We make groundcare machines and sell them from a catalogue, through dealers, to councils and contractors who cut road banks, dams and dikes.
They ask for a remote-controlled tracked slope mower, so that nobody has to walk or ride on the bank.

1. We expect to sell 150 a year. Works cost should be about 16,000 euros, with no more than 20,000 euros of special tooling.
2. It cuts 85 cm in one pass, in grass and light scrub. The operator sets the cutting height from 30 to 100 mm at the transmitter.
3. It works up and down banks of 45 degrees and across banks of 55 degrees, and holds there when stopped. On level ground it reaches 6 km/h.
4. It goes on customers' trailers: at most 1.9 m long, 1.5 m wide, 1.1 m high and 700 kg with full tanks.
5. It runs on petrol, for three hours on one filling. Electrics are 12 V, to suit dealers' chargers.
6. A lost radio signal, the key or a stop button on the machine must stop travel, cutter and engine together.
7. Nothing that cuts may move faster than 95 m/s. Stones must be held back on all sides.
8. It must stand a recovery pull of 6,000 N straight rearward, and 2,850 N upward at any one lifting point.
9. Whatever protects the engine must take a 500 N push from a branch, downward or level.
10. It lives in wet grass, mud and dust, and is hosed down.
11. Dealers must reach the cutter, its drive and the battery with hand tools, without lifting the engine out.

We have our own fabrication, machining, painting and assembly shops, and regular suppliers of castings, forgings, mouldings, rubber, gears, plating, hydraulics, engines and electronics.

## Design

**Standing on a bank**

I plan on 580 kg empty. With 18 l of petrol and 14 l of oil that becomes about 606 kg, or 5,940 N. Four cases govern: the 45 degree climb, the 55 degree traverse, the recovery pull, and driving into something solid. In the last case grip limits the push to about the machine's own weight, so I use 6 kN.

The traverse decides the layout. I estimate the centre of mass at 300 mm above the ground. At 55 degrees the lower track's outer edge must then lie more than 300 × tan 55 = 428 mm from the middle. A narrow machine, with its tracks inside the 850 mm swath and the cutter in front, reaches only 425 mm. It would also be about 2.3 m long. So the cutter goes between the tracks. They are 180 mm wide on 1,120 mm centres, which puts the outer edge at 650 mm. The price is that each track rolls down grass outside the cut, and the next pass must overlap it.

Width is tight inside. The knife tips pass 9 mm from the skirts. The deck's edge passes the side plates at 10 mm, so the inner axle screws get button heads 6.6 mm high.

Grip alone won't hold the machine across 55 degrees, so each side has a hitch for a rope from the top of the bank. At the 700 kg limit it must bear 700 × 9.81 × sin 55 = 5,630 N. The lifting eyes won't do: pulled outward, even two that share the rope would see some 360 MPa at their bolts, past their 355. So a 12 mm eye stands on an 8 mm plate, under the axle bolts of the middle roller and the one behind it. The plate sees 150 MPa. The side plate, taken alone over the 764 mm between arch and rear frame, sees about 210 of its 355. The hitch lies 390 mm ahead of the sprocket axis, within some 50 mm of the centre of mass as I estimate it. It is 90 mm above the ground, so the rope also works against tipping.

**Getting up it**

At 45 degrees gravity pulls with 4,200 N. At 6 km/h that is 7 kW, or 580 A at 12 V, which rules out electric track drive. I take a closed hydraulic loop for each track: one section of a tandem pump and a gerotor wheel motor carrying the sprocket.

The pitch radius is 140 mm, so each motor needs 294 N·m, or about 325 with rolling drag at a tenth of the load. It is rated at 400 and peaks at 590. At the peak, the 10 mm key, 48 mm long on a 32 mm shaft, sees 77 MPa in shear. No reducer is needed. The spring-applied brakes hold 600 N·m each.

The pump turns at 3,600 × 125/140 = 3,214 rpm and delivers 35 l/min a section. At 90% volumetric efficiency the 250 cm³ motor turns at 127 rpm, and the machine does 6.7 km/h.

Five rollers a side run on pairs of sealed 6204 bearings behind lip seals. On a ridge one roller may carry half the machine, 3 kN, and each bearing is good for about 6.5 kN standing. The idler sits on a slide with a tension screw. I leave out a recoil spring to save cost and length, so a stone caught in the track loads the motor shaft directly. That load must be worked out against the motor's permitted side load before release; if it is too high, the spring has to go in.

**Lifting the cutter without losing its belts**

The obvious arrangement fixes the engine to the chassis and lifts only the deck. Engine and rotor are 215 mm apart, and 50 mm of lift either way would skew the belts by 13 degrees, far beyond what V-belts accept. So engine, pumps and deck form one body on four parallel arms. The belts stay in line, and the hoses and leads take up the movement instead.

I estimate that body at 200 kg. The arms are 204 mm long and the lift lever 110 mm. At the worst pitch and height the actuator needs 1,960 × 204/(110 × 0.95) = 3.8 kN, and it gives 6 kN. Its screw is self-locking. The rated 6 kN at the middle of the rear shaft, with bushes 910 mm apart, makes 1.37 kN·m, or 111 MPa in the 50 mm diameter. The lever has a slot, so the ground can push the deck up.

Two smaller rotors would need a second spindle and an overlap between them, so I use one, with two swinging knives. Pulleys of 125 and 236 mm give 1,907 rpm and a tip speed of 85 m/s. A knife of about 0.9 kg pulls outward with some 12 kN. Across the 244 mm² spigot of its bush that is 49 MPa. A knife that meets a stump swings back. Deck, skirts, carrier and knives are 450 HB wear steel.

An electromagnetic clutch drives the rotor and brakes it when its current is cut. The engine stands on a slide that moves 23 mm forward to lay on the rotor belts and 12 mm rearward to tension them. A sprung idler tensions the pump belts. All four belts are the same size.

**Stones, branches and heat**

A hinged flap in front carries 73 chain strands, and 20 more hang behind the rotor. A rubber flap ends 3 mm above the ground at the rear. The front flap opens 31 degrees to let growth in, and closes under its own weight.

The engine sits under two hoops of 35 × 2.5 tube, joined by a rear hoop and a sheet bridge. A 500 N push in the middle of one hoop's 1.11 m span gives 139 N·m, or 72 MPa, and about 80 MPa with the twist from the hoop's bow. The silencer and its pipe have stainless shields. Fuel tank, battery, controller and relays stand on a shelf, with 18 mm of air between it and the hot oil tank.

**What 150 a year allows**

The tooling limit rules out pressings and most castings. Frames, guards and covers are mostly laser-cut, and folded where needed: S355 for the main chassis and lift, S235 for the cage and most sheet work. This asks for straight bends, so curved bodywork becomes facets. Rollers, hubs, axles and spindle are turned. The polyethylene fuel tank alone justifies a mould, for rotational moulding. Engine, pumps, motors, actuator, radio and tracks are bought.

**Hoses, leads and stopping**

Every hose and lead to the deck has slack for 100 mm of lift. Two stop relays in series feed the pump solenoids, brake valve, clutch, ignition and starter. The receiver, the key and the stop button can each drop both relays. The controller refuses a start unless both have opened. Work draws 14 A through them, plus 6 A for the cooler fan and a little for logic, against 26 A from the alternator. The lift's 20 A is brief, and the battery covers it.

**Building and servicing**

The chassis is welded first, then come the lift shafts and track units. Deck and rotor are hung from below, and the power unit is lowered in. Tanks, beam, bumper and cage follow. The rear housing and battery go on last, and come off with the cage in place. A hatch behind the engine plate and a cover ahead of it open the way to the belts.

**Checking against the brief**

- Volume and cost: not costed. Parts and labour must be priced against 16,000 euros, and the tank's mould and other tooling against 20,000. Folded sheet, turned wheels, common belts and bought drives serve the aim.
- Cut: met in size, 850 mm wide and 20 to 120 mm high. The actuator (through relays) and its position sensor are wired to the controller; setting the height at the transmitter is to be programmed and tested. Light scrub is to be tested.
- Climbing 45 degrees: torque is met. Grip is to be tested, since it takes a coefficient of 1.0. The centre of mass must lie at least 300 mm ahead of the sprocket axis, which weighing will show.
- Crossing 55 degrees: missed on grip, as the next line shows, and tipping is to be tested. I expect tipping near 65 degrees with full tanks and the deck at its highest, so nothing steeper can be promised. The engine's lubrication at that tilt, and at 45 degrees nose up and nose down, needs its supplier's word.
- Holding: missed across 55 degrees. The brakes have 600 N·m each against 294. Grip is to be tested; across 55 degrees it takes a coefficient of 1.43. I count on about 1.0, so the machine would slide down the bank. Before release it needs a winch at the top of the bank that stops and locks with the machine; the model below lacks it. Still to be worked out are its drive and anchor, how it follows the machine along the bank, its link to the stop circuit, and its price. Winch, rope and anchor must bear at least the hitches' 5,630 N, and on the tow eye, at the rear, the rope also backs up the 45 degree climb in reverse. Climbing forward would take a front eye, which the model lacks too. Hitches and frame are to be proof-loaded.
- Speed: 6.7 km/h calculated, to be tested. A full-speed climb takes about 10 kW at the pumps, so heavy growth uphill means driving slower.
- Size: met, 1.67 m long with the deck raised, 1.32 m over the lifting eyes and 0.96 m high, against 1.9, 1.5 and 1.1 m.
- Mass: met on the 606 kg plan. The first machine may come out some 20 kg heavier, which still leaves 74 kg.
- Three hours: to be tested. At 10 kW average I expect about 4.4 l/h, or four hours.
- 12 V: met in voltage. Whether dealers' chargers suit a lithium-ion battery is open and must be asked; if they don't, the battery has to change.
- Stopping: the circuit covers all three causes. Run-down time is to be tested.
- Cutter speed: met, 85 m/s at 3,600 rpm; the limit of 95 would take over 4,000 rpm. Thrown stones: to be tested.
- Recovery pull: the eye sees 19 MPa in shear. The bumper around its bolts is to be proof-loaded.
- Lifting: the eye's fold sees about 110 MPa. The 5 mm outer plate is to be proof-loaded.
- Branch push: met in the hoops, at about 80 MPa of their 235. Their feet and the sheet guards are to be tested. The cage is no roll-over frame.
- Weather: sealed bearings and IP67 boxes, to be tested by hosing.
- Service: the hatch, cover, engine slide and removable housing give access, and the knives are reached from below with the machine lifted. Changing the pump belts past the clutch is to be tested.

Two soft spots remain. The front beam comes to about 215 MPa of its 235 under a full central push, and its lopsided section may take it past yield, which a push test must show. Before that it needs a rib or thicker sheet than its 4 mm. A bumper corner will bend if the machine backs into a post with full force, so each bumper wing must be braced to the chassis before release.

design.py (build123d, millimetres) builds the pieces and their assembly, and ends with product, the parts list, where each made piece names the folder of its shop programs. Its other words: bodies: what moves as one, the first standing still; joins: how the copies of a body hold; joints: a tree, each at 0 in the pose drawn; stops: copies that meet at the end of a range; loops: pins that close a linkage; couples: gears, screws, belts and cables; cables: drawn only; order: each copy with the way it comes from, and how far; show: about six seconds of the product at work; yearly: how many are made in a year; spec: the ratings, loads, sizes and flows of such a product; drives: what moves each axis; tools: tool points with their payload; tolerances: datums, sizes and fits that matter, by piece. Part 1 of 6:

FILE: design.py
"""Radio-controlled tracked slope mower, 85 cm cut. +x is the machine's left, +y rearward, z up.

Two track frames and their cross members carry beam, cage, tanks and electrics. Deck, engine and pumps
are one body, which hangs on four parallel arms and is raised by an electric actuator.
"""
import math

from build123d import *


X, Y, Z = Vector(1, 0, 0), Vector(0, 1, 0), Vector(0, 0, 1)
SIDES = (1, -1)  # left, right
CLEAR = {4: 4.5, 6: 6.6, 8: 9, 10: 11, 12: 13.5}  # ISO 273 medium
PITCH = {3: 0.5, 4: 0.7, 5: 0.8, 6: 1, 8: 1.25, 10: 1.5, 12: 1.75, 16: 2, 20: 1.5, 22: 1.5, 41.91: 2.309, 60: 6}
PORT_D, PORT_PITCH, PORT_L, FILLER_D = 20.955, 1.814, 12, 41.91  # G1/2, G1 1/4

# Tracks and wheels; a wheel is (y, z, tread radius)
TRACK_X, TRACK_W, CARCASS, LUG_H, CORD, LINKS = 560, 180, 18, 20, 6, 35
HORN_IN, HORN_OUT, HORN_H, WINDOW = 9, 28, 27, (16, 46)
DRIVE, TOP, IDLER = (452, 172, 134), (216, 338, 66), (-570, 122, 84)
ROLLER_R, ROLLER_PITCH = 52, 125
ROLLERS = [(k * ROLLER_PITCH, CARCASS + LUG_H + ROLLER_R) for k in range(-2, 3)]
WHEEL_W, WAIST_W, WAIST_D, WHEEL_BORE = 110, 60, 46, 32
WHEEL_BEARING, SPINDLE_BEARING = (20, 47, 14), (35, 72, 17)  # 6204, 6207
WHEEL_SEAL = (28, 47, 7)  # DIN 3760 AS, outside each bearing
AXLE_TAP, COLLAR_FLOOR, END_PLAY, PRESS, LIGHT_PRESS, SLIP = 30, 3, 0.6, 0.02, 0.01, 0.03
TEETH, SPROCKET_T, TOOTH_H = 11, 12, 14
HUB_D, HUB_FLANGE_D, HUB_FLANGE_T, HUB_BACK, HUB_FRONT, HUB_PCR = 62, 156, 14, -40, 22, 62
CAP_D, CAP_L, CAP_GRIP, CAP_SKIRT, CAP_PRESS = 70, 36, 10, 65, 0.03
RIM_T, RIM_IN, RIM_OUT, RING_T, RING_BORE, SPACER_L, SPACER_D, DISC_PCR, DISC_BOLTS = 5, 32, 64, 5, 156, 32, 18, 96, 6
MOTOR_SHAFT, MOTOR_PILOT, MOTOR_BOLTS, MOTOR_KEY = 32, 82.55, 52, (10, 19.3)  # SAE A pilot, DIN 6885 key

# Track frames
SIDE_X, SIDE_T, OUTER_X, OUTER_T, BRACKET_T = 450, 10, 620, 5, 8
SIDE_OUTLINE = [(-582, 240), (-582, 277), (-412, 341), (-345, 305), (150, 385), (215, 402), (290, 402), (420, 345), (535, 255), (596, 170), (596, 95), (500, 60), (-295, 60), (-360, 120), (-405, 235)]
OUTER_OUTLINE = [(-367, 195), (-311, 75), (352, 75), (372, 303), (282, 334), (261, 350), (237, 376), (191, 376), (172, 339), (132, 327)]
COVER_OUTLINE, COVER_T, COVER_RISE = [(-104, 183), (-83, 148), (160, 150), (224, 243), (196, 263)], 2, 8
COVER_BOLTS = [(-12, 182), (103, 166), (203, 232)]
EYES, EYE_PITCH, EYE_T, EYE_LEAN = [(-198, 148), (268, 228)], 31, 8, 30
HITCH_T = 8  # the rope hitch's plate
FORK_T, FORK_LEAN, FORK_BACK = 6, 25, 104
SLIDE, SLIDE_R, SLIDE_Z, SLIDE_END, GUIDE, GUIDE_WALL, GUIDE_Y = 40, 2.5, 166, -49, 50, 4, (-345, 10)
GUIDE_RIBS, GUIDE_END_T, TENSION_L = (-330, -20), 16, 120  # the screw takes up 30 and slackens 59
SLIDE_FLANGE_T, SLIDE_HOLES = 12, [(s * 42, v) for s in SIDES for v in (-15, 60)]
LOCK_PLATE, LOCK_T, LOCK_BOLTS, LOCK_SCREW, LOCK_L = (-415, -316, 132, 192), 6, [(-332, SLIDE_Z + s * 10) for s in SIDES], (-391, SLIDE_Z - 10), 30
WELD_NUT = {6: (11, 5), 8: (14, 6.5), 10: (17, 8)}  # DIN 929: flats, height

# Cross members
ARCH_Y, ARCH_W, ARCH_H, ARCH_WALL, ARCH_TOP, ARCH_HALF, ARCH_SLOPE = -380, 50, 40, 3, 392, 332, 39
CROSS_Y, CROSS_Z, CROSS, CROSS_WALL = 558, 135, 60, 4  # its weld stays clear of the motors' flanges
BRACKET_X, SEAT_Z, SEAT_T, SEAT_HALF, SEAT_Y = 135, 250, 8, 305, (445, 570)
FRAME_Y, FRAME_T, FRAME_LOW, POST_X, GUSSET_T, PAD_Y, FOOT_BACK = 384, 10, 302, (176, 230), 6, (360, 412), 474  # the rear frame carries cage and shelf
HOUSING_BOLTS, LUG_T, LUG_DROP = [(255, 432), (340, 396)], 5, 45

# Lift: both shafts carry arms that reach forward and down to the deck
SHAFT_D, SHAFT_Z, SHAFT_YS, ARM_X, ARM_T, ARM_REACH, ARM_DROP = 40, 310, (-450, 330), 330, 10, 180, 95
HANGER_X, TIE_X, TIE_LEVER, LIFT_LEVER = 394, 377, 58, 110
REAR_SHAFT_D, FLOAT, DECK_STOP_Y, ANCHOR_T = 50, 14, -230, 10  # the ground can lift the deck by FLOAT degrees of the arms
JOURNAL_D, JOURNAL_SPIGOT, BUSH_D, PIVOT_BUSH, PIVOT_PLAY, LUG_HOLE = 20, 10, 23, (18, 20), 0.06, 12.5
SLEEVE_D, SLEEVE_BORE, SLEEVE_L, LONG_SLEEVE_L = PIVOT_BUSH[0] - PIVOT_PLAY, 12.2, 12, 18  # one arm of each set locates; the others have room for welding errors
CUT_NOW, CUT_RANGE = 70, (20, 120)
ANCHOR = Vector(0, 650, SHAFT_Z - LIFT_LEVER)
LIFT_PINS = [(y - ARM_REACH, SHAFT_Z - ARM_DROP) for y in SHAFT_YS]

# Deck and rotor
DECK_Z, DECK_T, DECK_HALF, SKIRT_Z, DECK_LUG_T = 180, 4, 440, 62, 6
LUG_TAB, TAB_PLAY, BOX_LUG_T = (20, 3), 0.4, 10  # each lug stands on the deck with a tab in a slot, which is plug-welded from below
DECK_OUTLINE = [(300, -700), (DECK_HALF, -625), (DECK_HALF, -60), (DECK_HALF, 60), (350, 279)]
SPINDLE_Y, CUT_D, KNIFE_R, KNIFE_T, KNIFE_W, KNIFE_CRANK, CARRIER_T = -255, 850, 260, 8, 80, 22, 12
CARRIER_Z = CUT_NOW + KNIFE_CRANK + KNIFE_T + 0.5
SPINDLE_Z, SPINDLE_FLANGE, SPINDLE_PCR, SPINDLE_TOP = CARRIER_Z + CARRIER_T, (88, 12), 31, 30
HOUSING_Z, HOUSING_D, HOUSING_FLANGE, HOUSING_PCR, BEARING_ZS = (128, 208), 90, (150, 12), 60, (130, 184)
CIRCLIP_T, CIRCLIP_GROOVE, CUP_D, CUP_WALL, CUP_H, CUP_DRAIN = 2.5, (75, 2.65), 101.6, 5, 31, (6, 9)  # DIN 472; the cup's drains: size, height
KNIFE_BUSH_D, KNIFE_HEAD = 30, (46, 6)
ROTOR_BELT_Z, PUMP_BELT_Z, GROOVE_PITCH = 219, 305, 15
CLUTCH_PD, SPINDLE_PD, CRANK_PD, PUMP_PD = 125, 236, 125, 140  # SPA datum diameters
BELT_GUARD, BELT_GUARD_T, BELT_COVER_BOLTS = (140, -390, 270), 3, [(s * 100, 250) for s in SIDES]  # inside: half width, front, top

# Front flap and chains
FLAP_PIN, FLAP_XS, FLAP_Z, FLAP_T = Vector(0, -647, 200), (265, 0, -265), 205, 4
FLAP_FRONT, FLAP_HALF, FLAP_SWEEP, FLAP_WING, LIP = -851, 263, 36.5, 222, (43, 49)
TAIL, STOP_LEAN, STOP_GAP, STOP_T, STOP_L, FLAP_LUG_L, LUG_TIE = (42, 2), 40, 12, 10, 35, 130, 52
LINK_WIRE, LINK_PITCH, LINK_W, STRAND_PITCH = 6, 26, 22, 25.5  # the strands end below the knives
RAIL_T, RAIL_H, RAIL_EDGE, RAIL_ROW, DECK_RAIL_Y = 2, 15, 19, 38, 274  # the rear strands cannot swing into the knives

# Power unit
BOX_HALF, BOX_Y, BOX_Z, BOX_T, BOX_BOLT_X, BOX_BOLT_Z = 365, (-195, 120), 340, 5, 250, 205
SLIDE_T = 6
ENGINE, PUMP, VALVE = Vector(0, -40, BOX_Z + SLIDE_T), Vector(-273, -70, BOX_Z), Vector(300, 75, BOX_Z)
ENGINE_FEET, ENGINE_PILOT, CRANK_D, CRANK_L, PUMP_SHAFT, PUMP_SHAFT_L, PUMP_BOLTS = 90, 100, 28.575, 115, 19.05, 50, 53.2  # SAE J609 and SAE A
SHROUD_Z, GASKET_T = 369, 1.5
ENGINE_TRAVEL, ENGINE_FRONT, TORQUE_ARM, JACK_Z, JACK_L = (-23, 12), -114, 104, 13, 80  # forward to lay the rotor belts on, rearward to tension them
CLAMP_BOLTS = [(x, y) for x in (150, -150) for y in (-115, 45)] + [(315, y) for y in (-95, -5)]
TENSIONER, TENSIONER_ARM, TENSIONER_TURN, TENSIONER_PEG, BELT_IDLER_D = Vector(-194, -153, BOX_Z - BOX_T), 80, 48, (-18, 0), 80  # on the back of the pump belts' slack run
BELT_IDLER = Vector(TENSIONER.X, TENSIONER.Y, PUMP_BELT_Z) + Vector(TENSIONER_ARM, 0, 0).rotate(Axis.Z, TENSIONER_TURN)
HATCH, HATCH_LAP, HATCH_T = (-195, 75, 198, 318), 25, 2  # way to the belts in the engine plate's rear wall
HATCH_BOLTS = [(x, (HATCH[2] + HATCH[3]) / 2) for x in (HATCH[0] - 13, HATCH[1] + 13)]
FILTER_AT = Vector(0, 175, 790)
PIPE_D, PIPE_WALL, PIPE_R, WRAP_D = 42, 2, 63, 58
PIPE = [Vector(38, -298, 425), Vector(235, -298, 425), Vector(410, -228, 630), Vector(410, -90, 630)]
MUFFLER, MUFFLER_L, MUFFLER_R, SHIELD_R, SHIELD_T, SHIELD_BOLTS = Vector(410, -130, 630), 372, 62, 76, 1.5, (35, 275)
PIPE_SHIELD_OFF, PIPE_STUDS = 36, (128, 214)
RIB_XS, RIB_T, STRIP_ZS = (-85, -20, 45, 110), 4, (620, ENGINE.Z + SHROUD_Z, 806)
GUARD_BOLTS, GUARD_TOP_BOLTS, CHARGE_PORT = [(5, 308), (-60, 308), (-120, 308)], [(-90, 686), (-150, 686)], (-98, 648)
GUARD_T, GUARD_TOP_X, GUARD_BENDS = 3, -410, (352, 660)

# Front beam (inner skin), cage and bridge
BEAM_T, BEAM_Z = 4, 410
BEAM_KNEE, BEAM_NOSE, BEAM_CHIN, BEAM_TIP = Vector(203, -681, BEAM_Z), Vector(232, -725, 375), Vector(226, -718, 340), Vector(SIDE_X + SIDE_T, -586, 283)
TUBE_D, TUBE_WALL, TUBE_R, FOOT_T = 35, 2.5, 70, 4
HOOD_T, HOOD_Z = 3, 637
HOOP = [Vector(180, -640, BEAM_Z + BEAM_T + FOOT_T), Vector(235, -408, 632), Vector(437, -139, 823), Vector(244, 256, 851), Vector(205, 445, HOOD_Z + HOOD_T + FOOT_T)]
ARC_Y, ARC_HALF, ARC_Z = 200, 137, 936
BRIDGE_T, BRIDGE_Z, BRIDGE_Y, BRIDGE_HALF, TAB_T = 3, 903, (-13, 84), 230, 8
BEACON = Vector(-148, 34, BRIDGE_Z)
SCREEN = Plane((0, -530, 504), X, (0, -math.sin(math.radians(42)), math.cos(math.radians(42))))
SCREEN_T, SCREEN_TOP, SCREEN_FOOT, COOLER_HALF, POST_T = 2, (190, 131), (148, -130), 135, 6
COOLER_BOLTS = [(-30, -36), (40, -36)]

# Rear housing (inner skin), bumper, tanks and electrics
HOOD_FRONT, HOOD_HEEL, HOOD_SHOULDER = Vector(427, 235, 465), Vector(427, 440, 385), Vector(248, 430, HOOD_Z)
BUMPER_T, BUMPER_Y = 4, 696
BUMPER_EDGE, BUMPER_NOSE, BUMPER_CHIN, BUMPER_TIP = Vector(222, 648, 275), Vector(255, BUMPER_Y, 250), Vector(262, BUMPER_Y, 168), Vector(444, 590, 205)
BUMPER_BOLTS, TOW_BOLTS = [(x, z) for x in (101, 169) for z in (186, 232)], [(s * 67, z) for s in SIDES for z in (186, 230)]
APRON_Y, APRON_HALF, APRON_T, APRON_Z, APRON_PITCH = 660, 300, 6, 125, 141
GRILLE = Plane((0, 643, 280), -X, (0, math.sin(math.radians(72)), math.cos(math.radians(72))))
OIL_HALF, OIL_Y, OIL_TOP, OIL_LEAN, OIL_T, OIL_FOOT_T = 260, (398, 610), 430, 40, 3, 5  # 14 l of oil and 3 of air
OIL_COVER, OIL_COVER_D, OIL_COVER_T, OIL_OPENING, OIL_STUD_R, OIL_GASKET, GASKET_SQUEEZE = (492, 340), 146, 4, 100, 62, 2, 0.3  # on the right end
OIL_PORT, OIL_DRAIN, BAFFLE_X, BAFFLE_TOP, OIL_PIPE, SUCTION_L, DOWN_PIPE_L = (545, 335), (200, 586), 120, 380, (25, 2), 190, 137
FILLER_AT, RETURN_AT, FILLER_L = Vector(-200, 516, OIL_TOP), Vector(200, 516, OIL_TOP), 210
SHELF_Z, SHELF_T, SHELF_X, SHELF_FRONT = 452, 4, (-325, 268), 207  # 18 of air lie between it and the hot oil tank
FUEL_HALF, FUEL_Y, FUEL_H, FUEL_WALL, FUEL_SLOPE, FUEL_CAP_Y, STRAP_X = 165, (270, 520), 256, 4, 55, 422, 85  # 18 l
FUEL_NECK, FUEL_NECK_H, FUEL_MOUTH = 60, 24, 50  # thread S60 x 6
FUEL_TAP, FUEL_TAP_D = Vector(0, FUEL_Y[0], SHELF_Z + 145), 13
BATTERY, BATTERY_AT, TERMINAL, PAD_T, PAD_SQUEEZE = (87, 150, 130), Vector(212, 307, SHELF_Z), (28, -55, 10), 4, 0.7
CASE, CASE_AT, CASE_WALL = (150, 80, 200), Vector(-250, 247, SHELF_Z), 4
CONTROLLER, CONTROLLER_AT, STOP_BOX, STOP_LEAD_Z = (120, 38, 125), Vector(-5, 234, SHELF_Z), (68, 53), 35
BOARD, BOARD_HOLE, PLUG_H = (130, 150, 1.6), (59, 69), 15
FUSES = {"F1": (-38, 52, 180), "F2": (-26, 42, 270), "F3": (57, 27.5, 270), "F4": (49, 27.5, 270), "F5": (-38, 42, 180), "F6": (41, 27.5, 270), "F7": (33, 27.5, 270)}  # on the board: x, y, turn
PLUGS = {"supply": (-20, 65), "stop": (-43, 66), "engine": (43, 66), "key": (-56, 31), "fan": (10, 14), "actuator": (10, -14), "clutch": (36, -42), "controller": (30, -66), "sounder": (-40, -50)}


# ---------------------------------------------------------------- geometry and features

def sind(a):
    return math.sin(math.radians(a))


def cosd(a):
    return math.cos(math.radians(a))


def tand(a):
    return math.tan(math.radians(a))


def flip(p, s=-1):
    """The same point on the side s."""
    return Vector(s * p.X, p.Y, p.Z)


def ring_of(n, r, start=0):
    return [(r * cosd(start + 360 * k / n), r * sind(start + 360 * k / n)) for k in range(n)]


def whole(half):
    """An outline that is symmetric about x = 0, from its half."""
    return [*half, *((-p[0], *tuple(p)[1:]) for p in map(tuple, half[::-1]))]


def face_through(a, b, c, up):
    """The plane through three points, facing up; its x runs from a to b."""
    normal = (b - a).cross(c - a)
    return Plane(a, b - a, normal if normal.dot(up) > 0 else -normal)


def onto(plane, p, way):
    """p, moved along way into the plane."""
    return Vector(p) + way * ((plane.origin - Vector(p)).dot(plane.z_dir) / way.dot(plane.z_dir))


def spot(plane, *local):
    return plane.from_local_coords(local)


def flat(plane, *points):
    return [tuple(plane.to_local_coords(Vector(p)))[:2] for p in points]


def toward(p, way, x=None):
    """A place at p whose z points along way."""
    return (Plane(p, z_dir=way) if x is None else Plane(p, x, way)).location


def belt_line(wheels):
    """Round wheels (u, v, r) given anticlockwise: each with the angles at which a taut band meets and leaves it. One of negative r runs on its back."""
    turns = [math.degrees(math.atan2(b[1] - a[1], b[0] - a[0]) - math.acos((a[2] - b[2]) / math.dist(a[:2], b[:2]))) for a, b in zip(wheels, wheels[1:] + wheels[:1])]
    return [(w, turns[k - 1], turns[k - 1] + (turns[k] - turns[k - 1]) % math.copysign(360, w[2])) for k, w in enumerate(wheels)]


def on_wheel(w, angle, grow=0):
    return Vector(w[0] + (w[2] + grow) * cosd(angle), w[1] + (w[2] + grow) * sind(angle))


def wrap(wheels, grow=0):
    """The closed line of a taut band round the wheels."""
    line, edges = belt_line(wheels), []
    for (w, a, b), (nxt, c, _) in zip(line, line[1:] + line[:1]):
        edges += [Edge.make_three_point_arc(*(on_wheel(w, t, grow) for t in (a, (a + b) / 2, b))), Edge.make_line(on_wheel(w, b, grow), on_wheel(nxt, c, grow))]
    return Wire(edges)


def slab(plane, points, thick, corner=0, both=False, mode=Mode.ADD):
    """Extrudes a polygon from the plane, or evenly about it."""
    with BuildSketch(plane) as s:
        Polygon(*points, align=None)
        if corner:
            fillet(s.vertices(), corner)
    extrude(s.sketch, thick / 2 if both else thick, dir=plane.z_dir, both=both, mode=mode)


def window(plane, points, corner=0, depth=12):
    slab(plane, points, 2 * depth, corner, True, Mode.SUBTRACT)


def rect(u0, u1, v0, v1):
    return [(u0, v0), (u1, v0), (u1, v1), (u0, v1)]


def block(x0, x1, y0, y1, z0, z1, corner=0, mode=Mode.ADD):
    slab(Plane.XY.offset(z0), rect(x0, x1, y0, y1), z1 - z0, corner, mode=mode)


def link(plane, wheels, thick, grow=0, mode=Mode.ADD):
    """Extrudes the outline round some circles, evenly about the plane."""
    extrude(plane * Face(wrap(wheels, grow)), thick / 2, both=True, mode=mode)


def bosses(plane, spots, d, length, mode=Mode.ADD, both=False):
    with BuildSketch(plane) as s:
        with Locations(*spots):
            Circle(d / 2)
    extrude(s.sketch, length, dir=plane.z_dir, both=both, mode=mode)


def holes(plane, spots, d, depth=14):
    """Holes that reach depth to either side of the plane."""
    bosses(plane, spots, d, depth, Mode.SUBTRACT, True)


def slots(plane, spots, length, width, angle=0, depth=6):
    with BuildSketch(plane) as s:
        with Locations(*spots):
            RectangleRounded(length, width, min(width / 3, 2), angle)
    extrude(s.sketch, depth, both=True, mode=Mode.SUBTRACT)


def slot_holes(plane, spots, travel, d, angle=0, depth=14):
    """Holes drawn out by travel."""
    with BuildSketch(plane) as s:
        with Locations(*spots):
            SlotCenterToCenter(travel, d, angle)
    extrude(s.sketch, depth, both=True, mode=Mode.SUBTRACT)


def turned(profile, plane=Plane.XY, mode=Mode.ADD):
    """Revolves (radius, height) points about the plane's z."""
    with BuildSketch(Plane(plane.origin, plane.x_dir, -plane.y_dir)) as s:
        Polygon(*profile, align=None)
    revolve(s.sketch, Axis(plane.origin, plane.z_dir), mode=mode)


def bent_line(points, radius):
    edges, last = [], points[0]
    for a, b, c in zip(points, points[1:], points[2:]):
        u, v = (b - a).normalized(), (c - b).normalized()
        half = u.get_angle(v) / 2
        start, end = b - u * radius * tand(half), b + v * radius * tand(half)
        edges += [Edge.make_line(last, start), Edge.make_three_point_arc(start, b + (v - u).normalized() * radius * (1 / cosd(half) - 1), end)]
        last = end
    return Wire([*edges, Edge.make_line(last, points[-1])])


def tube(points, d, radius, wall=0, mode=Mode.ADD):
    """Sweeps a tube or rod through the corner points."""
    points = [Vector(p) for p in points]
    with BuildSketch(Plane(points[0], z_dir=points[1] - points[0])) as s:
        Circle(d / 2)
        if wall:
            Circle(d / 2 - wall, mode=Mode.SUBTRACT)
    sweep(s.sketch, bent_line(points, radius), mode=mode)


def box_tube(w, h, wall, ends):
    """A hollow section along x, sawn at ends: two of (x on the axis, bevel)."""
    (x0, a0), (x1, a1) = ends
    slab(Plane.YZ.offset(x0 - h), rect(-w / 2, w / 2, -h / 2, h / 2), x1 - x0 + 2 * h, 2 * wall)
    slab(Plane.YZ.offset(x0 - h), rect(wall - w / 2, w / 2 - wall, wall - h / 2, h / 2 - wall), x1 - x0 + 2 * h, wall, mode=Mode.SUBTRACT)
    slab(Plane.XZ, [(x0 - h * tand(a0), -h), (x1 - h * tand(a1), -h), (x1 + h * tand(a1), h), (x0 + h * tand(a0), h)], 2 * w, both=True, mode=Mode.INTERSECT)


def fold(t, grow, *panels, r=None):
    """Folded sheet, t thick. The panels are polygons on one skin, and the metal lies toward grow from the first.
    Each further panel is a flange: its first two points lie on an edge of an earlier one. r is the inside radius."""
    r = r or t
    panels = [[Vector(p) for p in panel] for panel in panels]
    ups, bends = [face_through(*panels[0][:3], Vector(grow)).z_dir], []
    for k, panel in enumerate(panels[1:], 1):
        a, b = panel[:2]
        along = (b - a).normalized()
        j, p, q = next((j, p, q) for j, old in enumerate(panels[:k]) for p, q in zip(old, old[1:] + old[:1]) if all(((p - e).length + (q - e).length) - (q - p).length < 1e-4 for e in (a, b)))
        winding = sum((u.cross(v) for u, v in zip(panels[j], panels[j][1:] + panels[j][:1])), Vector())
        out, on = (q - p).cross(winding).normalized(), (panel[2] - a - along * (panel[2] - a).dot(along)).normalized()
        angle = math.degrees(math.atan2(on.dot(ups[j]), on.dot(out)))
        ups.append(ups[j] * cosd(angle) - out * sind(angle))
        panel[:] = [e - ups[k] * (e - a).dot(ups[k]) for e in panel]
        skin = r + t if angle > 0 else -r
        bends.append((j, k, a, b, out, on, angle, skin, abs(skin * tand(angle / 2))))
    faces = [Face(Wire.make_polygon(panel)) for panel in panels]
    for j, k, a, b, out, on, angle, skin, back in bends:
        past = (b - a).normalized() * max(1.5 * t, 2 * back)
        for i, way in ((j, -out), (k, on)):
            strip = Face(Wire.make_polygon([a - past + way * back, b + past + way * back, b + past - way * 0.01, a - past - way * 0.01]))
            faces[i] = max(faces[i].cut(strip).faces(), key=lambda f: f.area)
    solids = [Solid.extrude(face, up * t) for face, up in zip(faces, ups)]
    for j, k, a, b, out, on, angle, skin, back in bends:
        along, low, high = (b - a).normalized(), 0, (b - a).length
        for i, start in ((j, a - out * back), (k, a + on * back)):
            ends = [(Vector(v) - start).dot(along) for v in faces[i].vertices() if (Vector(v) - start).cross(along).length < 1e-4]
            low, high = max(low, min(ends)), min(high, max(ends))
        p, q = a - out * back + along * low, a - out * back + along * high
        solids.append(Solid.revolve(Face(Wire.make_polygon([p, q, q + ups[j] * t, p + ups[j] * t])), abs(angle), Axis(p + ups[j] * skin, out.cross(ups[j]) * math.copysign(1, angle))))
    add(solids[0].fuse(*solids[1:], tol=1e-5))


def strip(t, grow, line, x0, x1, r=None):
    """A band from x0 to x1, folded along a line of (y, z) points."""
    fold(t, grow, *([(x0, *a), (x1, *a), (x1, *b), (x0, *b)] for a, b in zip(line, line[1:])), r=r)


def flange(a, b, way, depth, inset=0, rake=0):
    """A panel on the edge a-b that reaches depth (or one for each end) along way; inset and rake shorten its root and its tip."""
    a, b = Vector(a), Vector(b)
    along = (b - a).normalized()
    way = (Vector(way) - along * Vector(way).dot(along)).normalized()
    da, db = depth if isinstance(depth, tuple) else (depth, depth)
    a, b = a + along * inset, b - along * inset
    return [a, b, b - along * rake + way * db, a + along * rake + way * da]


def perforated(outline, t, pitch, hole):
    """Sheet with rows of diamond holes inside a convex outline."""
    corners = [Vector(p) for p in outline]
    inside = lambda p: all((b - a).normalized().cross(p - a).Z > hole for a, b in zip(corners, corners[1:] + corners[:1]))
    span = range(-60, 61)
    middles = [p for i in span for j in span if (i + j) % 2 == 0 and inside(p := Vector(i * pitch / 2, j * pitch / 2))]
    gaps = [Wire.make_polygon([p + Vector(q) for q in ring_of(4, hole / 2)]) for p in middles]
    extrude(Face(Wire.make_polygon(corners), gaps), t, dir=Z)


def mirrored(part):
    with BuildPart() as p:
        add(part)
        mirror(about=Plane.YZ, mode=Mode.REPLACE)
    return p.part


# ---------------------------------------------------------------- places worked out from the sizes

WHEELS = [DRIVE, TOP, IDLER]
BEARING_FACE = WHEEL_W / 2 - WHEEL_SEAL[2]
DISC_HOLES = ring_of(DISC_BOLTS, DISC_PCR, 30)
WHEEL_SHOULDER, AXLE_END = BEARING_FACE - WHEEL_BEARING[2], OUTER_X - TRACK_X - COLLAR_FLOOR
FORK = Plane((0, 0, 0), X, (0, cosd(FORK_LEAN), sind(FORK_LEAN))).offset(FORK_BACK)  # the fork's back, about the idler's axle
SLIDE_NOSE = onto(FORK.offset(SLIDE_FLANGE_T), (0, 0, SLIDE_Z - IDLER[1]), Y)
ARM_L = math.hypot(ARM_REACH, ARM_DROP)
LIFT_TURNS = [math.degrees(math.asin((ARM_DROP + CUT_NOW - cut) / ARM_L) - math.asin(ARM_DROP / ARM_L)) for cut in CUT_RANGE]
ROD_EYE = Vector(0, SHAFT_YS[1], SHAFT_Z - LIFT_LEVER)
STROKE = [(ANCHOR - ROD_EYE - Vector(0, LIFT_LEVER * sind(a), LIFT_LEVER * (1 - cosd(a)))).length - (ANCHOR - ROD_EYE).length for a in LIFT_TURNS]
FLAP_OPEN = math.degrees(math.atan2(TAIL[1], TAIL[0]) + math.asin((FLAP_PIN.Z - DECK_Z) / math.hypot(*TAIL)))
STOP_WAY = Vector(0, sind(STOP_LEAN), cosd(STOP_LEAN))
STOP = Plane(Vector(0, *TAIL) + X.cross(STOP_WAY) * 12, X, STOP_WAY)  # where the stop screw bears on the tail, about the flap's pin
FLAP_CORNER = Vector(FLAP_HALF, FLAP_FRONT, FLAP_Z)
FLAP_END = FLAP_CORNER + Vector(cosd(FLAP_SWEEP), sind(FLAP_SWEEP)) * FLAP_WING

WING = face_through(BEAM_KNEE, BEAM_NOSE, BEAM_TIP, Z)
WING_HEEL, WING_TAIL = onto(WING, (0, -604, BEAM_Z), X), onto(WING, (BEAM_TIP.X, -410, 0), Z)
BEAM_BOLTS = [tuple(onto(WING, (BEAM_TIP.X, y, 0), Z) - Z * 19)[1:] for y in (-562, -496, -430)]
FRONT_FOOT_BOLTS = [Vector(143, -664, HOOP[0].Z), onto(WING.offset(BEAM_T + FOOT_T), (248, -632, 0), Z)]
REAR_FOOT_BOLTS = [Vector(x, 372, HOOP[-1].Z) for x in (188, 218)]
CAGE_SEAT = HOOP[-1].Z - FOOT_T
HOOP_WAY = (HOOP[3] - HOOP[2]).normalized()
ARC_END = onto(Plane.XZ.offset(-ARC_Y), HOOP[2], HOOP_WAY)
ARC = [ARC_END, Vector(ARC_HALF, ARC_Y, ARC_Z), Vector(-ARC_HALF, ARC_Y, ARC_Z), flip(ARC_END)]
TAB_AT = onto(Plane.XZ.offset(38), HOOP[2], HOOP_WAY)
TAB = face_through(TAB_AT, TAB_AT + HOOP_WAY, Vector(BRIDGE_HALF, BRIDGE_Y[0], BRIDGE_Z - 6), Z)
TAB_BOLTS = [(u, 42) for u in (8, 40)]
SCREEN_EDGE = [spot(SCREEN, *SCREEN_FOOT), spot(SCREEN, *SCREEN_TOP)]
SCREEN_SIDE = face_through(*SCREEN_EDGE, SCREEN_EDGE[0] + SCREEN.z_dir, X)
SCREEN_BOLTS = [SCREEN_EDGE[0] + SCREEN_SIDE.x_dir * u - SCREEN.z_dir * 48 for u in (190, 230)]
PIPE_WAY = (PIPE[2] - PIPE[1]).normalized()
PIPE_FACE = Plane(PIPE[1], PIPE_WAY, -Y - PIPE_WAY * PIPE_WAY.dot(-Y))
HOOD = face_through(HOOD_FRONT, HOOD_HEEL, HOOD_SHOULDER, X)
HOOD_NAPE, HOOD_HIP, HOOD_HEM = onto(HOOD, (0, 484, HOOD_Z), X), onto(HOOD, (0, 562, 545), X), Vector(262, 594, 464)
HOOD_BACK = face_through(HOOD_HEEL, HOOD_HIP, HOOD_HEM, Y)
HOOD_SLOPE = face_through(HOOD_NAPE, flip(HOOD_NAPE), HOOD_HIP, Z)
HOOD_EDGE = [onto(HOOD_BACK, (u, 0, z), Y) for u, z in ((329, 368), (388, 316), (418, 352))]
AERIAL_WAY, AERIAL_HOLE = Vector(0.1, 0.75, -0.65), 27
RECEIVER = Plane(onto(HOOD_BACK, (339, 0, 384), Y), HOOD_HEM - HOOD_EDGE[0], HOOD_BACK.z_dir)  # its origin lies under the aerial
STOP_BOX_AT = Plane(onto(HOOD_SLOPE.offset(HOOD_T), (0, 550, 0), Z), -X, HOOD_SLOPE.z_dir)
BUMPER_TOP = face_through(BUMPER_EDGE, flip(BUMPER_EDGE), BUMPER_NOSE, Z)
GRILLE_BOLTS = [onto(BUMPER_TOP, (s * 197, 663, 0), Z) for s in SIDES]


# ---------------------------------------------------------------- chassis

def make_side_plate():
    with BuildPart() as p:
        slab(Plane.YZ, SIDE_OUTLINE, SIDE_T, 8, both=True)
        holes(Plane.YZ, [*ROLLERS, TOP[:2]], CLEAR[12])
        holes(Plane.YZ, [DRIVE[:2]], MOTOR_PILOT + 0.45)
        holes(Plane.YZ, [(DRIVE[0] + a * MOTOR_BOLTS, DRIVE[1] + b * MOTOR_BOLTS) for a in SIDES for b in SIDES], CLEAR[12])
        holes(Plane.YZ, [(SHAFT_YS[1], SHAFT_Z)], BUSH_D)
        holes(Plane.YZ, [(SHAFT_YS[0], SHAFT_Z)], 20)  # way in for the front shaft's screw
        holes(Plane.YZ, BEAM_BOLTS, 8)
    return p.part


def make_arch_top():
    half = ARCH_HALF - ARCH_H / 2 * tand(ARCH_SLOPE / 2)
    with BuildPart() as p:
        box_tube(ARCH_W, ARCH_H, ARCH_WALL, ((-half, -ARCH_SLOPE / 2), (half, ARCH_SLOPE / 2)))
    return p.part


ARCH_KNEE = ARCH_HALF - ARCH_H / 2 * tand(ARCH_SLOPE / 2)
ARCH_LEG_ENDS = ((0, -ARCH_SLOPE / 2), ((SIDE_X - ARCH_KNEE) / cosd(ARCH_SLOPE), -ARCH_SLOPE))


def make_arch_leg():
    with BuildPart() as p:
        box_tube(ARCH_W, ARCH_H, ARCH_WALL, ARCH_LEG_ENDS)
    return p.part


def make_cross_tube():
    with BuildPart() as p:
        box_tube(CROSS, CROSS, CROSS_WALL, ((-SIDE_X, 0), (SIDE_X, 0)))
    return p.part


def make_shaft_hanger():
    reach = ARCH_Y - ARCH_W / 2 - SHAFT_YS[0]
    with BuildPart() as p:
        slab(Plane.YZ, rect(0, reach, -24, 24), SIDE_T, both=True)
        bosses(Plane.YZ, [(0, 0)], 48, SIDE_T / 2, both=True)
        holes(Plane.YZ, [(0, 0)], BUSH_D)
    return p.part


def make_rear_bracket():  # carries the tank seat and the bumper
    top, back, seat = CROSS_Z + CROSS / 2, CROSS_Y + CROSS / 2, SEAT_Z - SEAT_T
    with BuildPart() as p:
        slab(Plane.YZ, [(CROSS_Y - 22, top), (back, top), (back, CROSS_Z - 20), (630, 176), (BUMPER_Y - 10, 176), (BUMPER_Y - 10, seat - 2), (SEAT_Y[1], seat), (CROSS_Y - 70, seat), (CROSS_Y - 22, 190)], BRACKET_T, both=True)
    return p.part


def make_bumper_pad():
    with BuildPart() as p:
        slab(Plane.XZ, rect(-48, 48, 174, 244), 10, 4, both=True)
        holes(Plane.XZ, [(x - BRACKET_X, z) for x, z in BUMPER_BOLTS], 8)
    return p.part


def make_tank_seat():
    with BuildPart() as p:
        block(-SEAT_HALF, SEAT_HALF, *SEAT_Y, -SEAT_T, 0, 8)
        holes(Plane.XY, SEAT_BOLTS, 8)
    return p.part


FRAME_HOSES, STRAP_BOLT_Z = [(s * 316, 366) for s in SIDES], SHELF_Z + BATTERY[2] + 24


def make_rear_frame():  # a bulkhead between the side plates, with a post under each foot of the cage; its front face is y = 0
    sill, top, face = SHELF_Z - SHELF_T, CAGE_SEAT - FRAME_T, Plane.XZ.offset(-FRAME_T)
    with BuildPart() as p:
        slab(face, whole([(380, FRAME_LOW), (404, 262), (SIDE_X, 262), (SIDE_X, 354), (416, 354), (345, sill), (266, sill), (POST_X[1], 580), (POST_X[1], top), (POST_X[0], top), (POST_X[0], sill)]), FRAME_T)
        for s in SIDES:
            window(face, rect(s * 15, s * 185, FRAME_LOW + 38, sill - 38), 24)
        holes(face, FRAME_HOSES, 48)
        holes(face, [(BATTERY_AT.X, STRAP_BOLT_Z)], 6)
    return p.part


def make_cage_pad():  # on top of a post; x = 0 is its middle
    half = (POST_X[1] - POST_X[0]) / 2
    with BuildPart() as p:
        block(-half, half, *PAD_Y, -FRAME_T, 0, 3)
        holes(Plane.XY, [(q.X - POST_X[0] - half, q.Y) for q in REAR_FOOT_BOLTS], 8)
    return p.part


def make_cage_gusset():  # a pair carries the foot either side of the tube's end
    back, top = FRAME_Y + FRAME_T, CAGE_SEAT - FRAME_T
    with BuildPart() as p:
        slab(Plane.YZ, [(back, 490), (FOOT_BACK, top - 12), (FOOT_BACK, CAGE_SEAT), (PAD_Y[1], CAGE_SEAT), (PAD_Y[1], top), (back, top)], GUSSET_T, both=True)
    return p.part


def make_anchor_lug():  # hooks under the cross tube
    top, low, back, y, z = CROSS_Z + CROSS / 2, CROSS_Z - CROSS / 2, CROSS_Y + CROSS / 2, ANCHOR.Y, ANCHOR.Z
    head = [(y + 3, 138), (y + 3, 172), (y + 20, z - 16), (y + 20, z + 12), (y, z + 22), (y - 27, z + 12), (y - 27, top + 5), (y - 32, top)]
    with BuildPart() as p:
        slab(Plane.YZ, [(back, top), (back, low), (CROSS_Y - 15, low), (CROSS_Y - 15, low - 10), (back + 12, low - 10), *head], ANCHOR_T, both=True)
        holes(Plane.YZ, [(y, z)], LUG_HOLE)
    return p.part


def make_deck_stop():  # ends the deck's float just above the highest cut; x = 0 lies on the side plate
    with BuildPart() as p:
        slab(Plane.XZ, [(0, 0), (0, 45), (-32, 10), (-32, 0)], SIDE_T, both=True)
    return p.part


def make_housing_lug():
    with BuildPart() as p:
        strip(LUG_T, -Y, [(0, 14), (0, -LUG_DROP), (SIDE_X - HOOD_FRONT.X, -LUG_DROP)], -18, 18)
        holes(Plane.XZ, [(0, 0)], CLEAR[8])
    return p.part


def make_screen_post():
    inner = SCREEN_SIDE.offset(-SCREEN_T)
    foot = [onto(inner, (0, ARCH_Y + v, ARCH_TOP), X) for v in (18, -18)]
    lift = max(0, POST_T * inner.z_dir.Z) / math.hypot(inner.z_dir.X, inner.z_dir.Y) ** 2
    foot = [onto(inner, q + Z * lift, X) for q in foot]
    head = [SCREEN_BOLTS[k] + inner.x_dir * u + SCREEN.z_dir * w for k, u, w in ((0, -18, -16), (0, -18, 16), (1, 18, 16), (1, 18, -16))]
    with BuildPart() as p:
        slab(Plane.XY.offset(-POST_T), flat(inner, *foot, *head), POST_T)
        holes(Plane.XY, flat(inner, *SCREEN_BOLTS), 6)
    return p.part


COOLER_SPOTS = [tuple(spot(SCREEN, 0, *q))[1:] for q in COOLER_BOLTS]


def make_cooler_post():
    head = [tuple(spot(SCREEN, 0, *q))[1:] for q in ((-46, -58), (-46, -20), (58, -20), (58, -58))]
    with BuildPart() as p:
        slab(Plane.YZ, [(ARCH_Y + 18, ARCH_TOP), (ARCH_Y - 18, ARCH_TOP), (ARCH_Y - 40, ARCH_TOP + 22), *head], 5, both=True)
        holes(Plane.YZ, COOLER_SPOTS, CLEAR[8])
    return p.part


# ---------------------------------------------------------------- track units

def make_guide_tube():  # seamless, so that no bead stands in its bore
    with BuildPart() as p:
        box_tube(GUIDE, GUIDE, GUIDE_WALL, ((0, 0), (GUIDE_Y[1] - GUIDE_Y[0], 0)))
    return p.part


def make_guide_rib():
    with BuildPart() as p:
        slab(Plane.XZ, [(0, -20), (TRACK_X - GUIDE / 2 - SIDE_X - SIDE_T, -16), (TRACK_X - GUIDE / 2 - SIDE_X - SIDE_T, 16), (0, 55)], BRACKET_T, both=True)
    return p.part


def make_guide_web():  # takes the track's pull from the guide into the side plate
    half = (GUIDE_RIBS[1] - GUIDE_RIBS[0] - BRACKET_T) / 2
    with BuildPart() as p:
        block(0, TRACK_X - GUIDE / 2 - SIDE_X - SIDE_T, -half, half, -BRACKET_T / 2, BRACKET_T / 2)
    return p.part


GUIDE_END = 46


def make_guide_end():  # along x
    with BuildPart() as p:
        slab(Plane.YZ, rect(-GUIDE_END / 2, GUIDE_END / 2, -GUIDE_END / 2, GUIDE_END / 2), GUIDE_END_T, GUIDE_WALL)
        holes(Plane.YZ, [(0, 0)], 16, GUIDE_END_T)
    return p.part


SLIDE_L = SLIDE_END - IDLER[0] - SLIDE_NOSE.Y


def make_idler_slide():  # from the middle of its sawn nose along +x
    lean = SLIDE / 2 * tand(FORK_LEAN)
    with BuildPart() as p:
        slab(Plane.XZ, [(lean, -SLIDE / 2), (SLIDE_L, -SLIDE / 2), (SLIDE_L, SLIDE / 2), (-lean, SLIDE / 2)], SLIDE, both=True)
        fillet(p.edges().filter_by(Axis.X), SLIDE_R)
    return p.part


def make_lock_plate():  # its screw takes the play out of the slide once the track is tensioned
    with BuildPart() as p:
        slab(Plane.YZ, rect(*LOCK_PLATE), LOCK_T, 6, both=True)
        holes(Plane.YZ, LOCK_BOLTS, CLEAR[8])
        holes(Plane.YZ, [LOCK_SCREW], 10)
    return p.part


def make_slide_flange():  # lies on the fork's back
    with BuildPart() as p:
        block(-55, 55, -28, 73, 0, SLIDE_FLANGE_T, 6)
        holes(Plane.XY, SLIDE_HOLES, 8)
    return p.part


def make_idler_fork():  # about the idler's axle
    half = OUTER_X - TRACK_X + FORK_T
    top, low, hem = (tuple(onto(FORK, (0, 0, z), Y))[1:] for z in (70, -38, -62))
    cheek = lambda x: [(x, *top), (x, *low), (x, hem[0] - 16, hem[1]), (x, 56, -62), (x, 24, -48), (x, -12, -48), (x, -45, 21), (x, 60, 52)]
    with BuildPart() as p:
        fold(FORK_T, -FORK.z_dir, [(half, *top), (half, *low), (-half, *low), (-half, *top)], cheek(half), cheek(-half), r=1.25 * FORK_T)
        holes(Plane.YZ, [(0, 0)], CLEAR[12], half)
        holes(FORK, SLIDE_HOLES, CLEAR[8], FORK_T)
    return p.part


def make_left_outer_plate():  # its outer face is x = 0
    main = [(0, *q) for q in OUTER_OUTLINE]
    with BuildPart() as p:
        fold(OUTER_T, -X, main, flange(main[1], (0, 338, 75), (0.55, 0, -1), 30, rake=6), flange(main[0], main[-1], (-1, -0.26, 1), 45, rake=8))
        holes(Plane.YZ, [DRIVE[:2]], 2 * DRIVE[2] + 12, OUTER_T)
        holes(Plane.YZ, [*ROLLERS, TOP[:2]], CLEAR[12], OUTER_T)
        holes(Plane.YZ, COVER_BOLTS, CLEAR[8])
        holes(Plane.YZ, [(y + s * EYE_PITCH / 2, z) for y, z in EYES for s in SIDES], CLEAR[10])
        window(Plane.YZ, [(14, 209), (14, 153), (88, 153), (88, 229)], 6)  # spanner way to the tension screw and its nut
    return p.part


def make_right_outer_plate():
    return mirrored(make_left_outer_plate())


def make_left_side_cover():  # lies on x = 0
    top = [Vector(COVER_RISE, *q) for q in COVER_OUTLINE]
    slope = lambda a, b: (b - a).normalized().cross(X) - X * 0.55
    depth = (COVER_RISE - COVER_T / math.hypot(1, 0.55)) * math.hypot(1, 0.55) / 0.55
    with BuildPart() as p:
        fold(COVER_T, -X, top, *(flange(a, b, slope(a, b), depth, 3) for a, b in ((top[4], top[0]), (top[0], top[1]), (top[1], top[2]), (top[3], top[4]))))
        holes(Plane.YZ, COVER_BOLTS, CLEAR[8])
    return p.part


def make_right_side_cover():
    return mirrored(make_left_side_cover())


def make_lifting_eye():  # lies on z = 0, between its bolts
    loop = Plane((0, 22, 0), X, (0, -sind(EYE_LEAN), cosd(EYE_LEAN)))
    with BuildPart() as p:
        fold(EYE_T, Z, [(-29, -15, 0), (29, -15, 0), (29, 22, 0), (-29, 22, 0)], [spot(loop, *q) for q in ((-29, 0), (29, 0), (27, 38), (13, 58), (-13, 58), (-27, 38))], r=1.25 * EYE_T)
        holes(Plane.XY, [(s * EYE_PITCH / 2, 0) for s in SIDES], CLEAR[10], EYE_T)
        holes(loop, [(0, 32)], 28, EYE_T)
    return p.part


def make_hitch_plate():  # lies on z = 0, under the bolts of two roller axles
    with BuildPart() as p:
        block(-77, 77, -12, 24, 0, HITCH_T, 6)
        holes(Plane.XY, [(s * ROLLER_PITCH / 2, 0) for s in SIDES], CLEAR[12])
    return p.part


def make_hitch_eye():  # takes a 1 t shackle, whose upright pin lets the rope swing fore and aft
    with BuildPart() as p:
        slab(Plane.XZ, whole([(42, 0), (42, 6), (16, 27)]), 12, both=True)
        holes(Plane.XZ, [(0, 14)], 13)
    return p.part


def waist_d(r):
    return max(WAIST_D, 2 * r - 100)


def wheel_profile(r):
    """Two treads either side of the track's horns, with a seat for a bearing and a lip seal in each."""
    waist, seat, half = waist_d(r) / 2, (WHEEL_BEARING[1] - PRESS) / 2, WHEEL_W / 2
    end = [(waist, WAIST_W / 2), (r, WAIST_W / 2), (r, half - 2), (r - 2, half), (seat + 0.8, half), (seat, half - 0.8), (seat, WHEEL_SHOULDER), (WHEEL_BORE / 2, WHEEL_SHOULDER)]
    return end + [(u, -z) for u, z in end[::-1]]


def make_roller():
    with BuildPart() as p:
        turned(wheel_profile(ROLLER_R))
    return p.part


def make_top_roller():
    with BuildPart() as p:
        turned(wheel_profile(TOP[2]))
    return p.part


def make_idler():
    with BuildPart() as p:
        turned(wheel_profile(IDLER[2]))
    return p.part


def axle(back):
    """A fixed axle from z = back into its collar; the inner seal runs on its shoulder."""
    r, collar = (WHEEL_BEARING[0] - SLIP) / 2, WHEEL_SEAL[0] / 2
    with BuildPart() as p:
        turned([(0, back), (collar - 0.5, back), (collar, back + 0.5), (collar, -BEARING_FACE - 1.5), (collar - 0.5, -BEARING_FACE), (r, -BEARING_FACE), (r, AXLE_END - 0.5), (r - 0.5, AXLE_END), (0, AXLE_END)])
        for z in (back, AXLE_END):
            holes(Plane.XY.offset(z), [(0, 0)], 12, AXLE_TAP)
    return p.part


def make_roller_axle():
    return axle(SIDE_X + SIDE_T - TRACK_X)


def make_idler_axle():
    return axle(TRACK_X - OUTER_X)


def bush(outside, bore, length, edge=0.5):
    with BuildPart() as p:
        turned([(bore / 2, 0), (outside / 2, 0), (outside / 2, length - edge), (outside / 2 - edge, length), (bore / 2, length)])
    return p.part


COLLAR_DEPTH, COLLAR_BORE, COLLAR_HOLE = AXLE_END - BEARING_FACE - END_PLAY, WHEEL_BEARING[0] + 0.2, 13


def make_axle_collar():  # a cup on the axle's end: it spreads the bolt's load on the plate, and carries the outer seal
    r, top = WHEEL_SEAL[0] / 2, COLLAR_DEPTH + COLLAR_FLOOR
    with BuildPart() as p:
        turned([(COLLAR_BORE / 2, 0), (r - 0.5, 0), (r, 1.5), (r, top), (COLLAR_HOLE / 2, top), (COLLAR_HOLE / 2, COLLAR_DEPTH), (COLLAR_BORE / 2, COLLAR_DEPTH)])
    return p.part


def make_sprocket():
    root = DRIVE[2]
    with BuildPart() as p:
        with BuildSketch():
            Circle(root)
            with PolarLocations(0, TEETH):
                Polygon((root - 8, -21), (root + TOOTH_H, -9), (root + TOOTH_H, 9), (root - 8, 21), align=None)
        extrude(amount=SPROCKET_T / 2, both=True)
        holes(Plane.XY, [(0, 0)], HUB_D + 0.4)
        holes(Plane.XY, ring_of(4, HUB_PCR, 45), CLEAR[12])
        holes(Plane.XY, DISC_HOLES, CLEAR[8])
    return p.part


def keyway(key, z0, z1, mode=Mode.SUBTRACT):
    block(0, key[1], -key[0] / 2, key[0] / 2, z0, z1, mode=mode)


def make_sprocket_hub():
    bore, r, face = MOTOR_SHAFT / 2, HUB_D / 2, -SPROCKET_T / 2
    with BuildPart() as p:
        turned([(bore + 1, HUB_BACK), (r, HUB_BACK), (r, face - HUB_FLANGE_T), (HUB_FLANGE_D / 2, face - HUB_FLANGE_T), (HUB_FLANGE_D / 2, face), (r, face), (r, HUB_FRONT - 1), (r - 1, HUB_FRONT), (bore + 0.4, HUB_FRONT), (bore, HUB_FRONT - 0.4), (bore, HUB_BACK + 1)])
        keyway(MOTOR_KEY, HUB_BACK, HUB_FRONT)
        holes(Plane.XY, ring_of(4, HUB_PCR, 45), 12, 30)
    return p.part

def make_hub_cap():  # its thin skirt grips the hub, and the step above that takes a lever
    bore = (HUB_D - CAP_PRESS) / 2
    with BuildPart() as p:
        turned([(bore + 0.6, 0), (CAP_SKIRT / 2, 0), (CAP_SKIRT / 2, CAP_GRIP), (CAP_D / 2, CAP_GRIP), (CAP_D / 2, CAP_L - 3), (CAP_D / 2 - 3, CAP_L), (0, CAP_L), (0, CAP_L - 4), (bore - 2, CAP_L - 4), (bore - 2, CAP_GRIP), (bore, CAP_GRIP), (bore, 0.6)])
    return p.part


def make_support_rim():  # rolled from a strip and welded at its seam
    with BuildPart() as p:
        turned(rect(DRIVE[2] - RIM_T, DRIVE[2], 0, RIM_OUT - RIM_IN))
    return p.part


def make_support_ring():
    with BuildPart() as p:
        turned(rect(RING_BORE / 2, DRIVE[2] - RIM_T - 0.1, 0, RING_T))
        holes(Plane.XY, DISC_HOLES, CLEAR[8])
    return p.part


def make_disc_spacer():
    return bush(SPACER_D, CLEAR[8], SPACER_L)


# ---------------------------------------------------------------- deck lift

def cross_shaft(half, *shoulder):  # along z
    r, seat = JOURNAL_D / 2, half - JOURNAL_SPIGOT - 1
    end = [(0, half - SHAFT_TAP), (6, half - SHAFT_TAP), (6, seat), (r, seat), (r, half - 0.5), (r + 0.5, half), (SHAFT_D / 2, half), *shoulder]
    with BuildPart() as p:
        turned(end + [(u, -z) for u, z in end[::-1]])
    return p.part


SHAFT_HALVES, SHAFT_TAP = (HANGER_X - 1, SIDE_X - 1), 38


def make_front_shaft():
    return cross_shaft(SHAFT_HALVES[0])


def make_rear_shaft():  # thicker between its arms, where the actuator bends it
    return cross_shaft(SHAFT_HALVES[1], *((d / 2, ARM_X - ARM_T / 2) for d in (SHAFT_D, REAR_SHAFT_D)))


def lever(y, z, eye, tip):
    with BuildPart() as p:
        link(Plane.YZ, [(0, 0, SHAFT_D / 2 + 13), (y, z, tip)], ARM_T)
        holes(Plane.YZ, [(0, 0)], SHAFT_D + 0.3)
        holes(Plane.YZ, [(y, z)], eye)
    return p.part


def make_lift_arm():
    return lever(-ARM_REACH, -ARM_DROP, PIVOT_BUSH[1], 19)


def make_tie_lever():
    return lever(0, -TIE_LEVER, SLEEVE_BORE, 16)


def make_lift_lever():  # the deck's weight holds the front of its slot on the actuator's pin
    ends = [(LIFT_LEVER * sind(a), -LIFT_LEVER * cosd(a)) for a in (0, FLOAT)]
    with BuildPart() as p:
        link(Plane.YZ, [(0, 0, REAR_SHAFT_D / 2 + 13), *((*q, 19) for q in ends)], ARM_T)
        holes(Plane.YZ, [(0, 0)], REAR_SHAFT_D + 0.3)
        link(Plane.YZ, [(*q, PIVOT_BUSH[0] / 2 + 0.1) for q in ends], 2 * ARM_T, mode=Mode.SUBTRACT)
    return p.part


def make_tie_rod():
    ends = [(y, 0) for y in (0, SHAFT_YS[1] - SHAFT_YS[0])]
    with BuildPart() as p:
        link(Plane.YZ, [(*q, 17) for q in ends], ARM_T)
        holes(Plane.YZ, ends, PIVOT_BUSH[1])
    return p.part


JOURNAL_L = JOURNAL_SPIGOT + 1 + SIDE_T + 2


def make_shaft_journal():  # z = 0 is under its head
    r = (JOURNAL_D - 0.1) / 2
    with BuildPart() as p:
        turned([(6.5, 4), (16, 4), (16, 0), (r, 0), (r, 0.8 - JOURNAL_L), (r - 0.8, -JOURNAL_L), (6.5, -JOURNAL_L)])
    return p.part


def make_pivot_sleeve():  # the lugs are welded on a gauge 0.5 longer, and the bolt draws them on to it; the arm's bush turns on it
    return bush(SLEEVE_D, SLEEVE_BORE, SLEEVE_L, 0.4)


def make_long_pivot_sleeve():
    return bush(SLEEVE_D, SLEEVE_BORE, LONG_SLEEVE_L, 0.4)


# ---------------------------------------------------------------- deck and rotor

DECK_RAIL_BOLTS = [(k * STRAND_PITCH, RAIL_EDGE + 14) for k in (-8, -3, 3, 8)]


def make_deck_top():  # its upper face is z = 0
    with BuildPart() as p:
        slab(Plane.XY.offset(-DECK_T), whole(DECK_OUTLINE[:2] + DECK_OUTLINE[3:]), DECK_T, 10)
        holes(Plane.XY, [(0, SPINDLE_Y)], HOUSING_D + 0.5)
        holes(Plane.XY, [(x, SPINDLE_Y + y) for x, y in ring_of(6, HOUSING_PCR)], CLEAR[10])
        holes(Plane.XY, [(-x, DECK_RAIL_Y - y) for x, y in DECK_RAIL_BOLTS], CLEAR[6])  # these place the rail's standoffs for welding
        for places, size in ((CHEEKS, (DECK_LUG_T, LUG_TAB[0])), (PLACES["Box lug"], (LUG_TAB[0], BOX_LUG_T))):
            with BuildSketch():
                with Locations(*((at.position.X, at.position.Y) for at in places)):
                    Rectangle(size[0] + TAB_PLAY, size[1] + TAB_PLAY)
            extrude(amount=-DECK_T, mode=Mode.SUBTRACT)
    return p.part


def make_left_skirt():
    x, top = DECK_HALF - 2 - DECK_T, DECK_Z - DECK_T
    with BuildPart() as p:
        fold(DECK_T, X, [(x, -80, top), (x, -80, SKIRT_Z), (x, -570, SKIRT_Z), (x, -618, 110), (x, -618, top)], [(x, -80, top), (x, -80, SKIRT_Z), (275, DECK_RAIL_Y - 2, SKIRT_Z), (275, DECK_RAIL_Y - 2, top)], r=3 * DECK_T)
    return p.part


def make_right_skirt():
    return mirrored(make_left_skirt())


def lug_foot(start, end, foot):
    """A lug's lower edge, with its tab."""
    half, tip = LUG_TAB[0] / 2, foot - LUG_TAB[1]
    return [(start, foot), (-half, foot), (-half, tip), (half, tip), (half, foot), (end, foot)]


def make_lift_lug():  # about its pin
    foot = DECK_Z - LIFT_PINS[0][1]
    with BuildPart() as p:
        slab(Plane.YZ, [*lug_foot(-26, 26, foot), (20, 8), (9, 19), (-9, 19), (-20, 8)], DECK_LUG_T, both=True)
        slot_holes(Plane.YZ, [(0, 0)], 4, LUG_HOLE)  # the sleeve is clamped where its arm puts it
    return p.part


def make_flap_lug():  # about the flap's pin
    foot = DECK_Z - FLAP_PIN.Z
    with BuildPart() as p:
        slab(Plane.YZ, [*lug_foot(-24, FLAP_LUG_L, foot), (FLAP_LUG_L, foot + 20), (72, foot + 20), *(tuple(spot(STOP, 0, v, STOP_GAP))[1:] for v in (17, -17)), (-6, 20), (-20, 10)], DECK_LUG_T, both=True)
        holes(Plane.YZ, [(0, 0)], LUG_HOLE)
        holes(Plane.YZ, [(LUG_TIE, 0)], CLEAR[8])
    return p.part
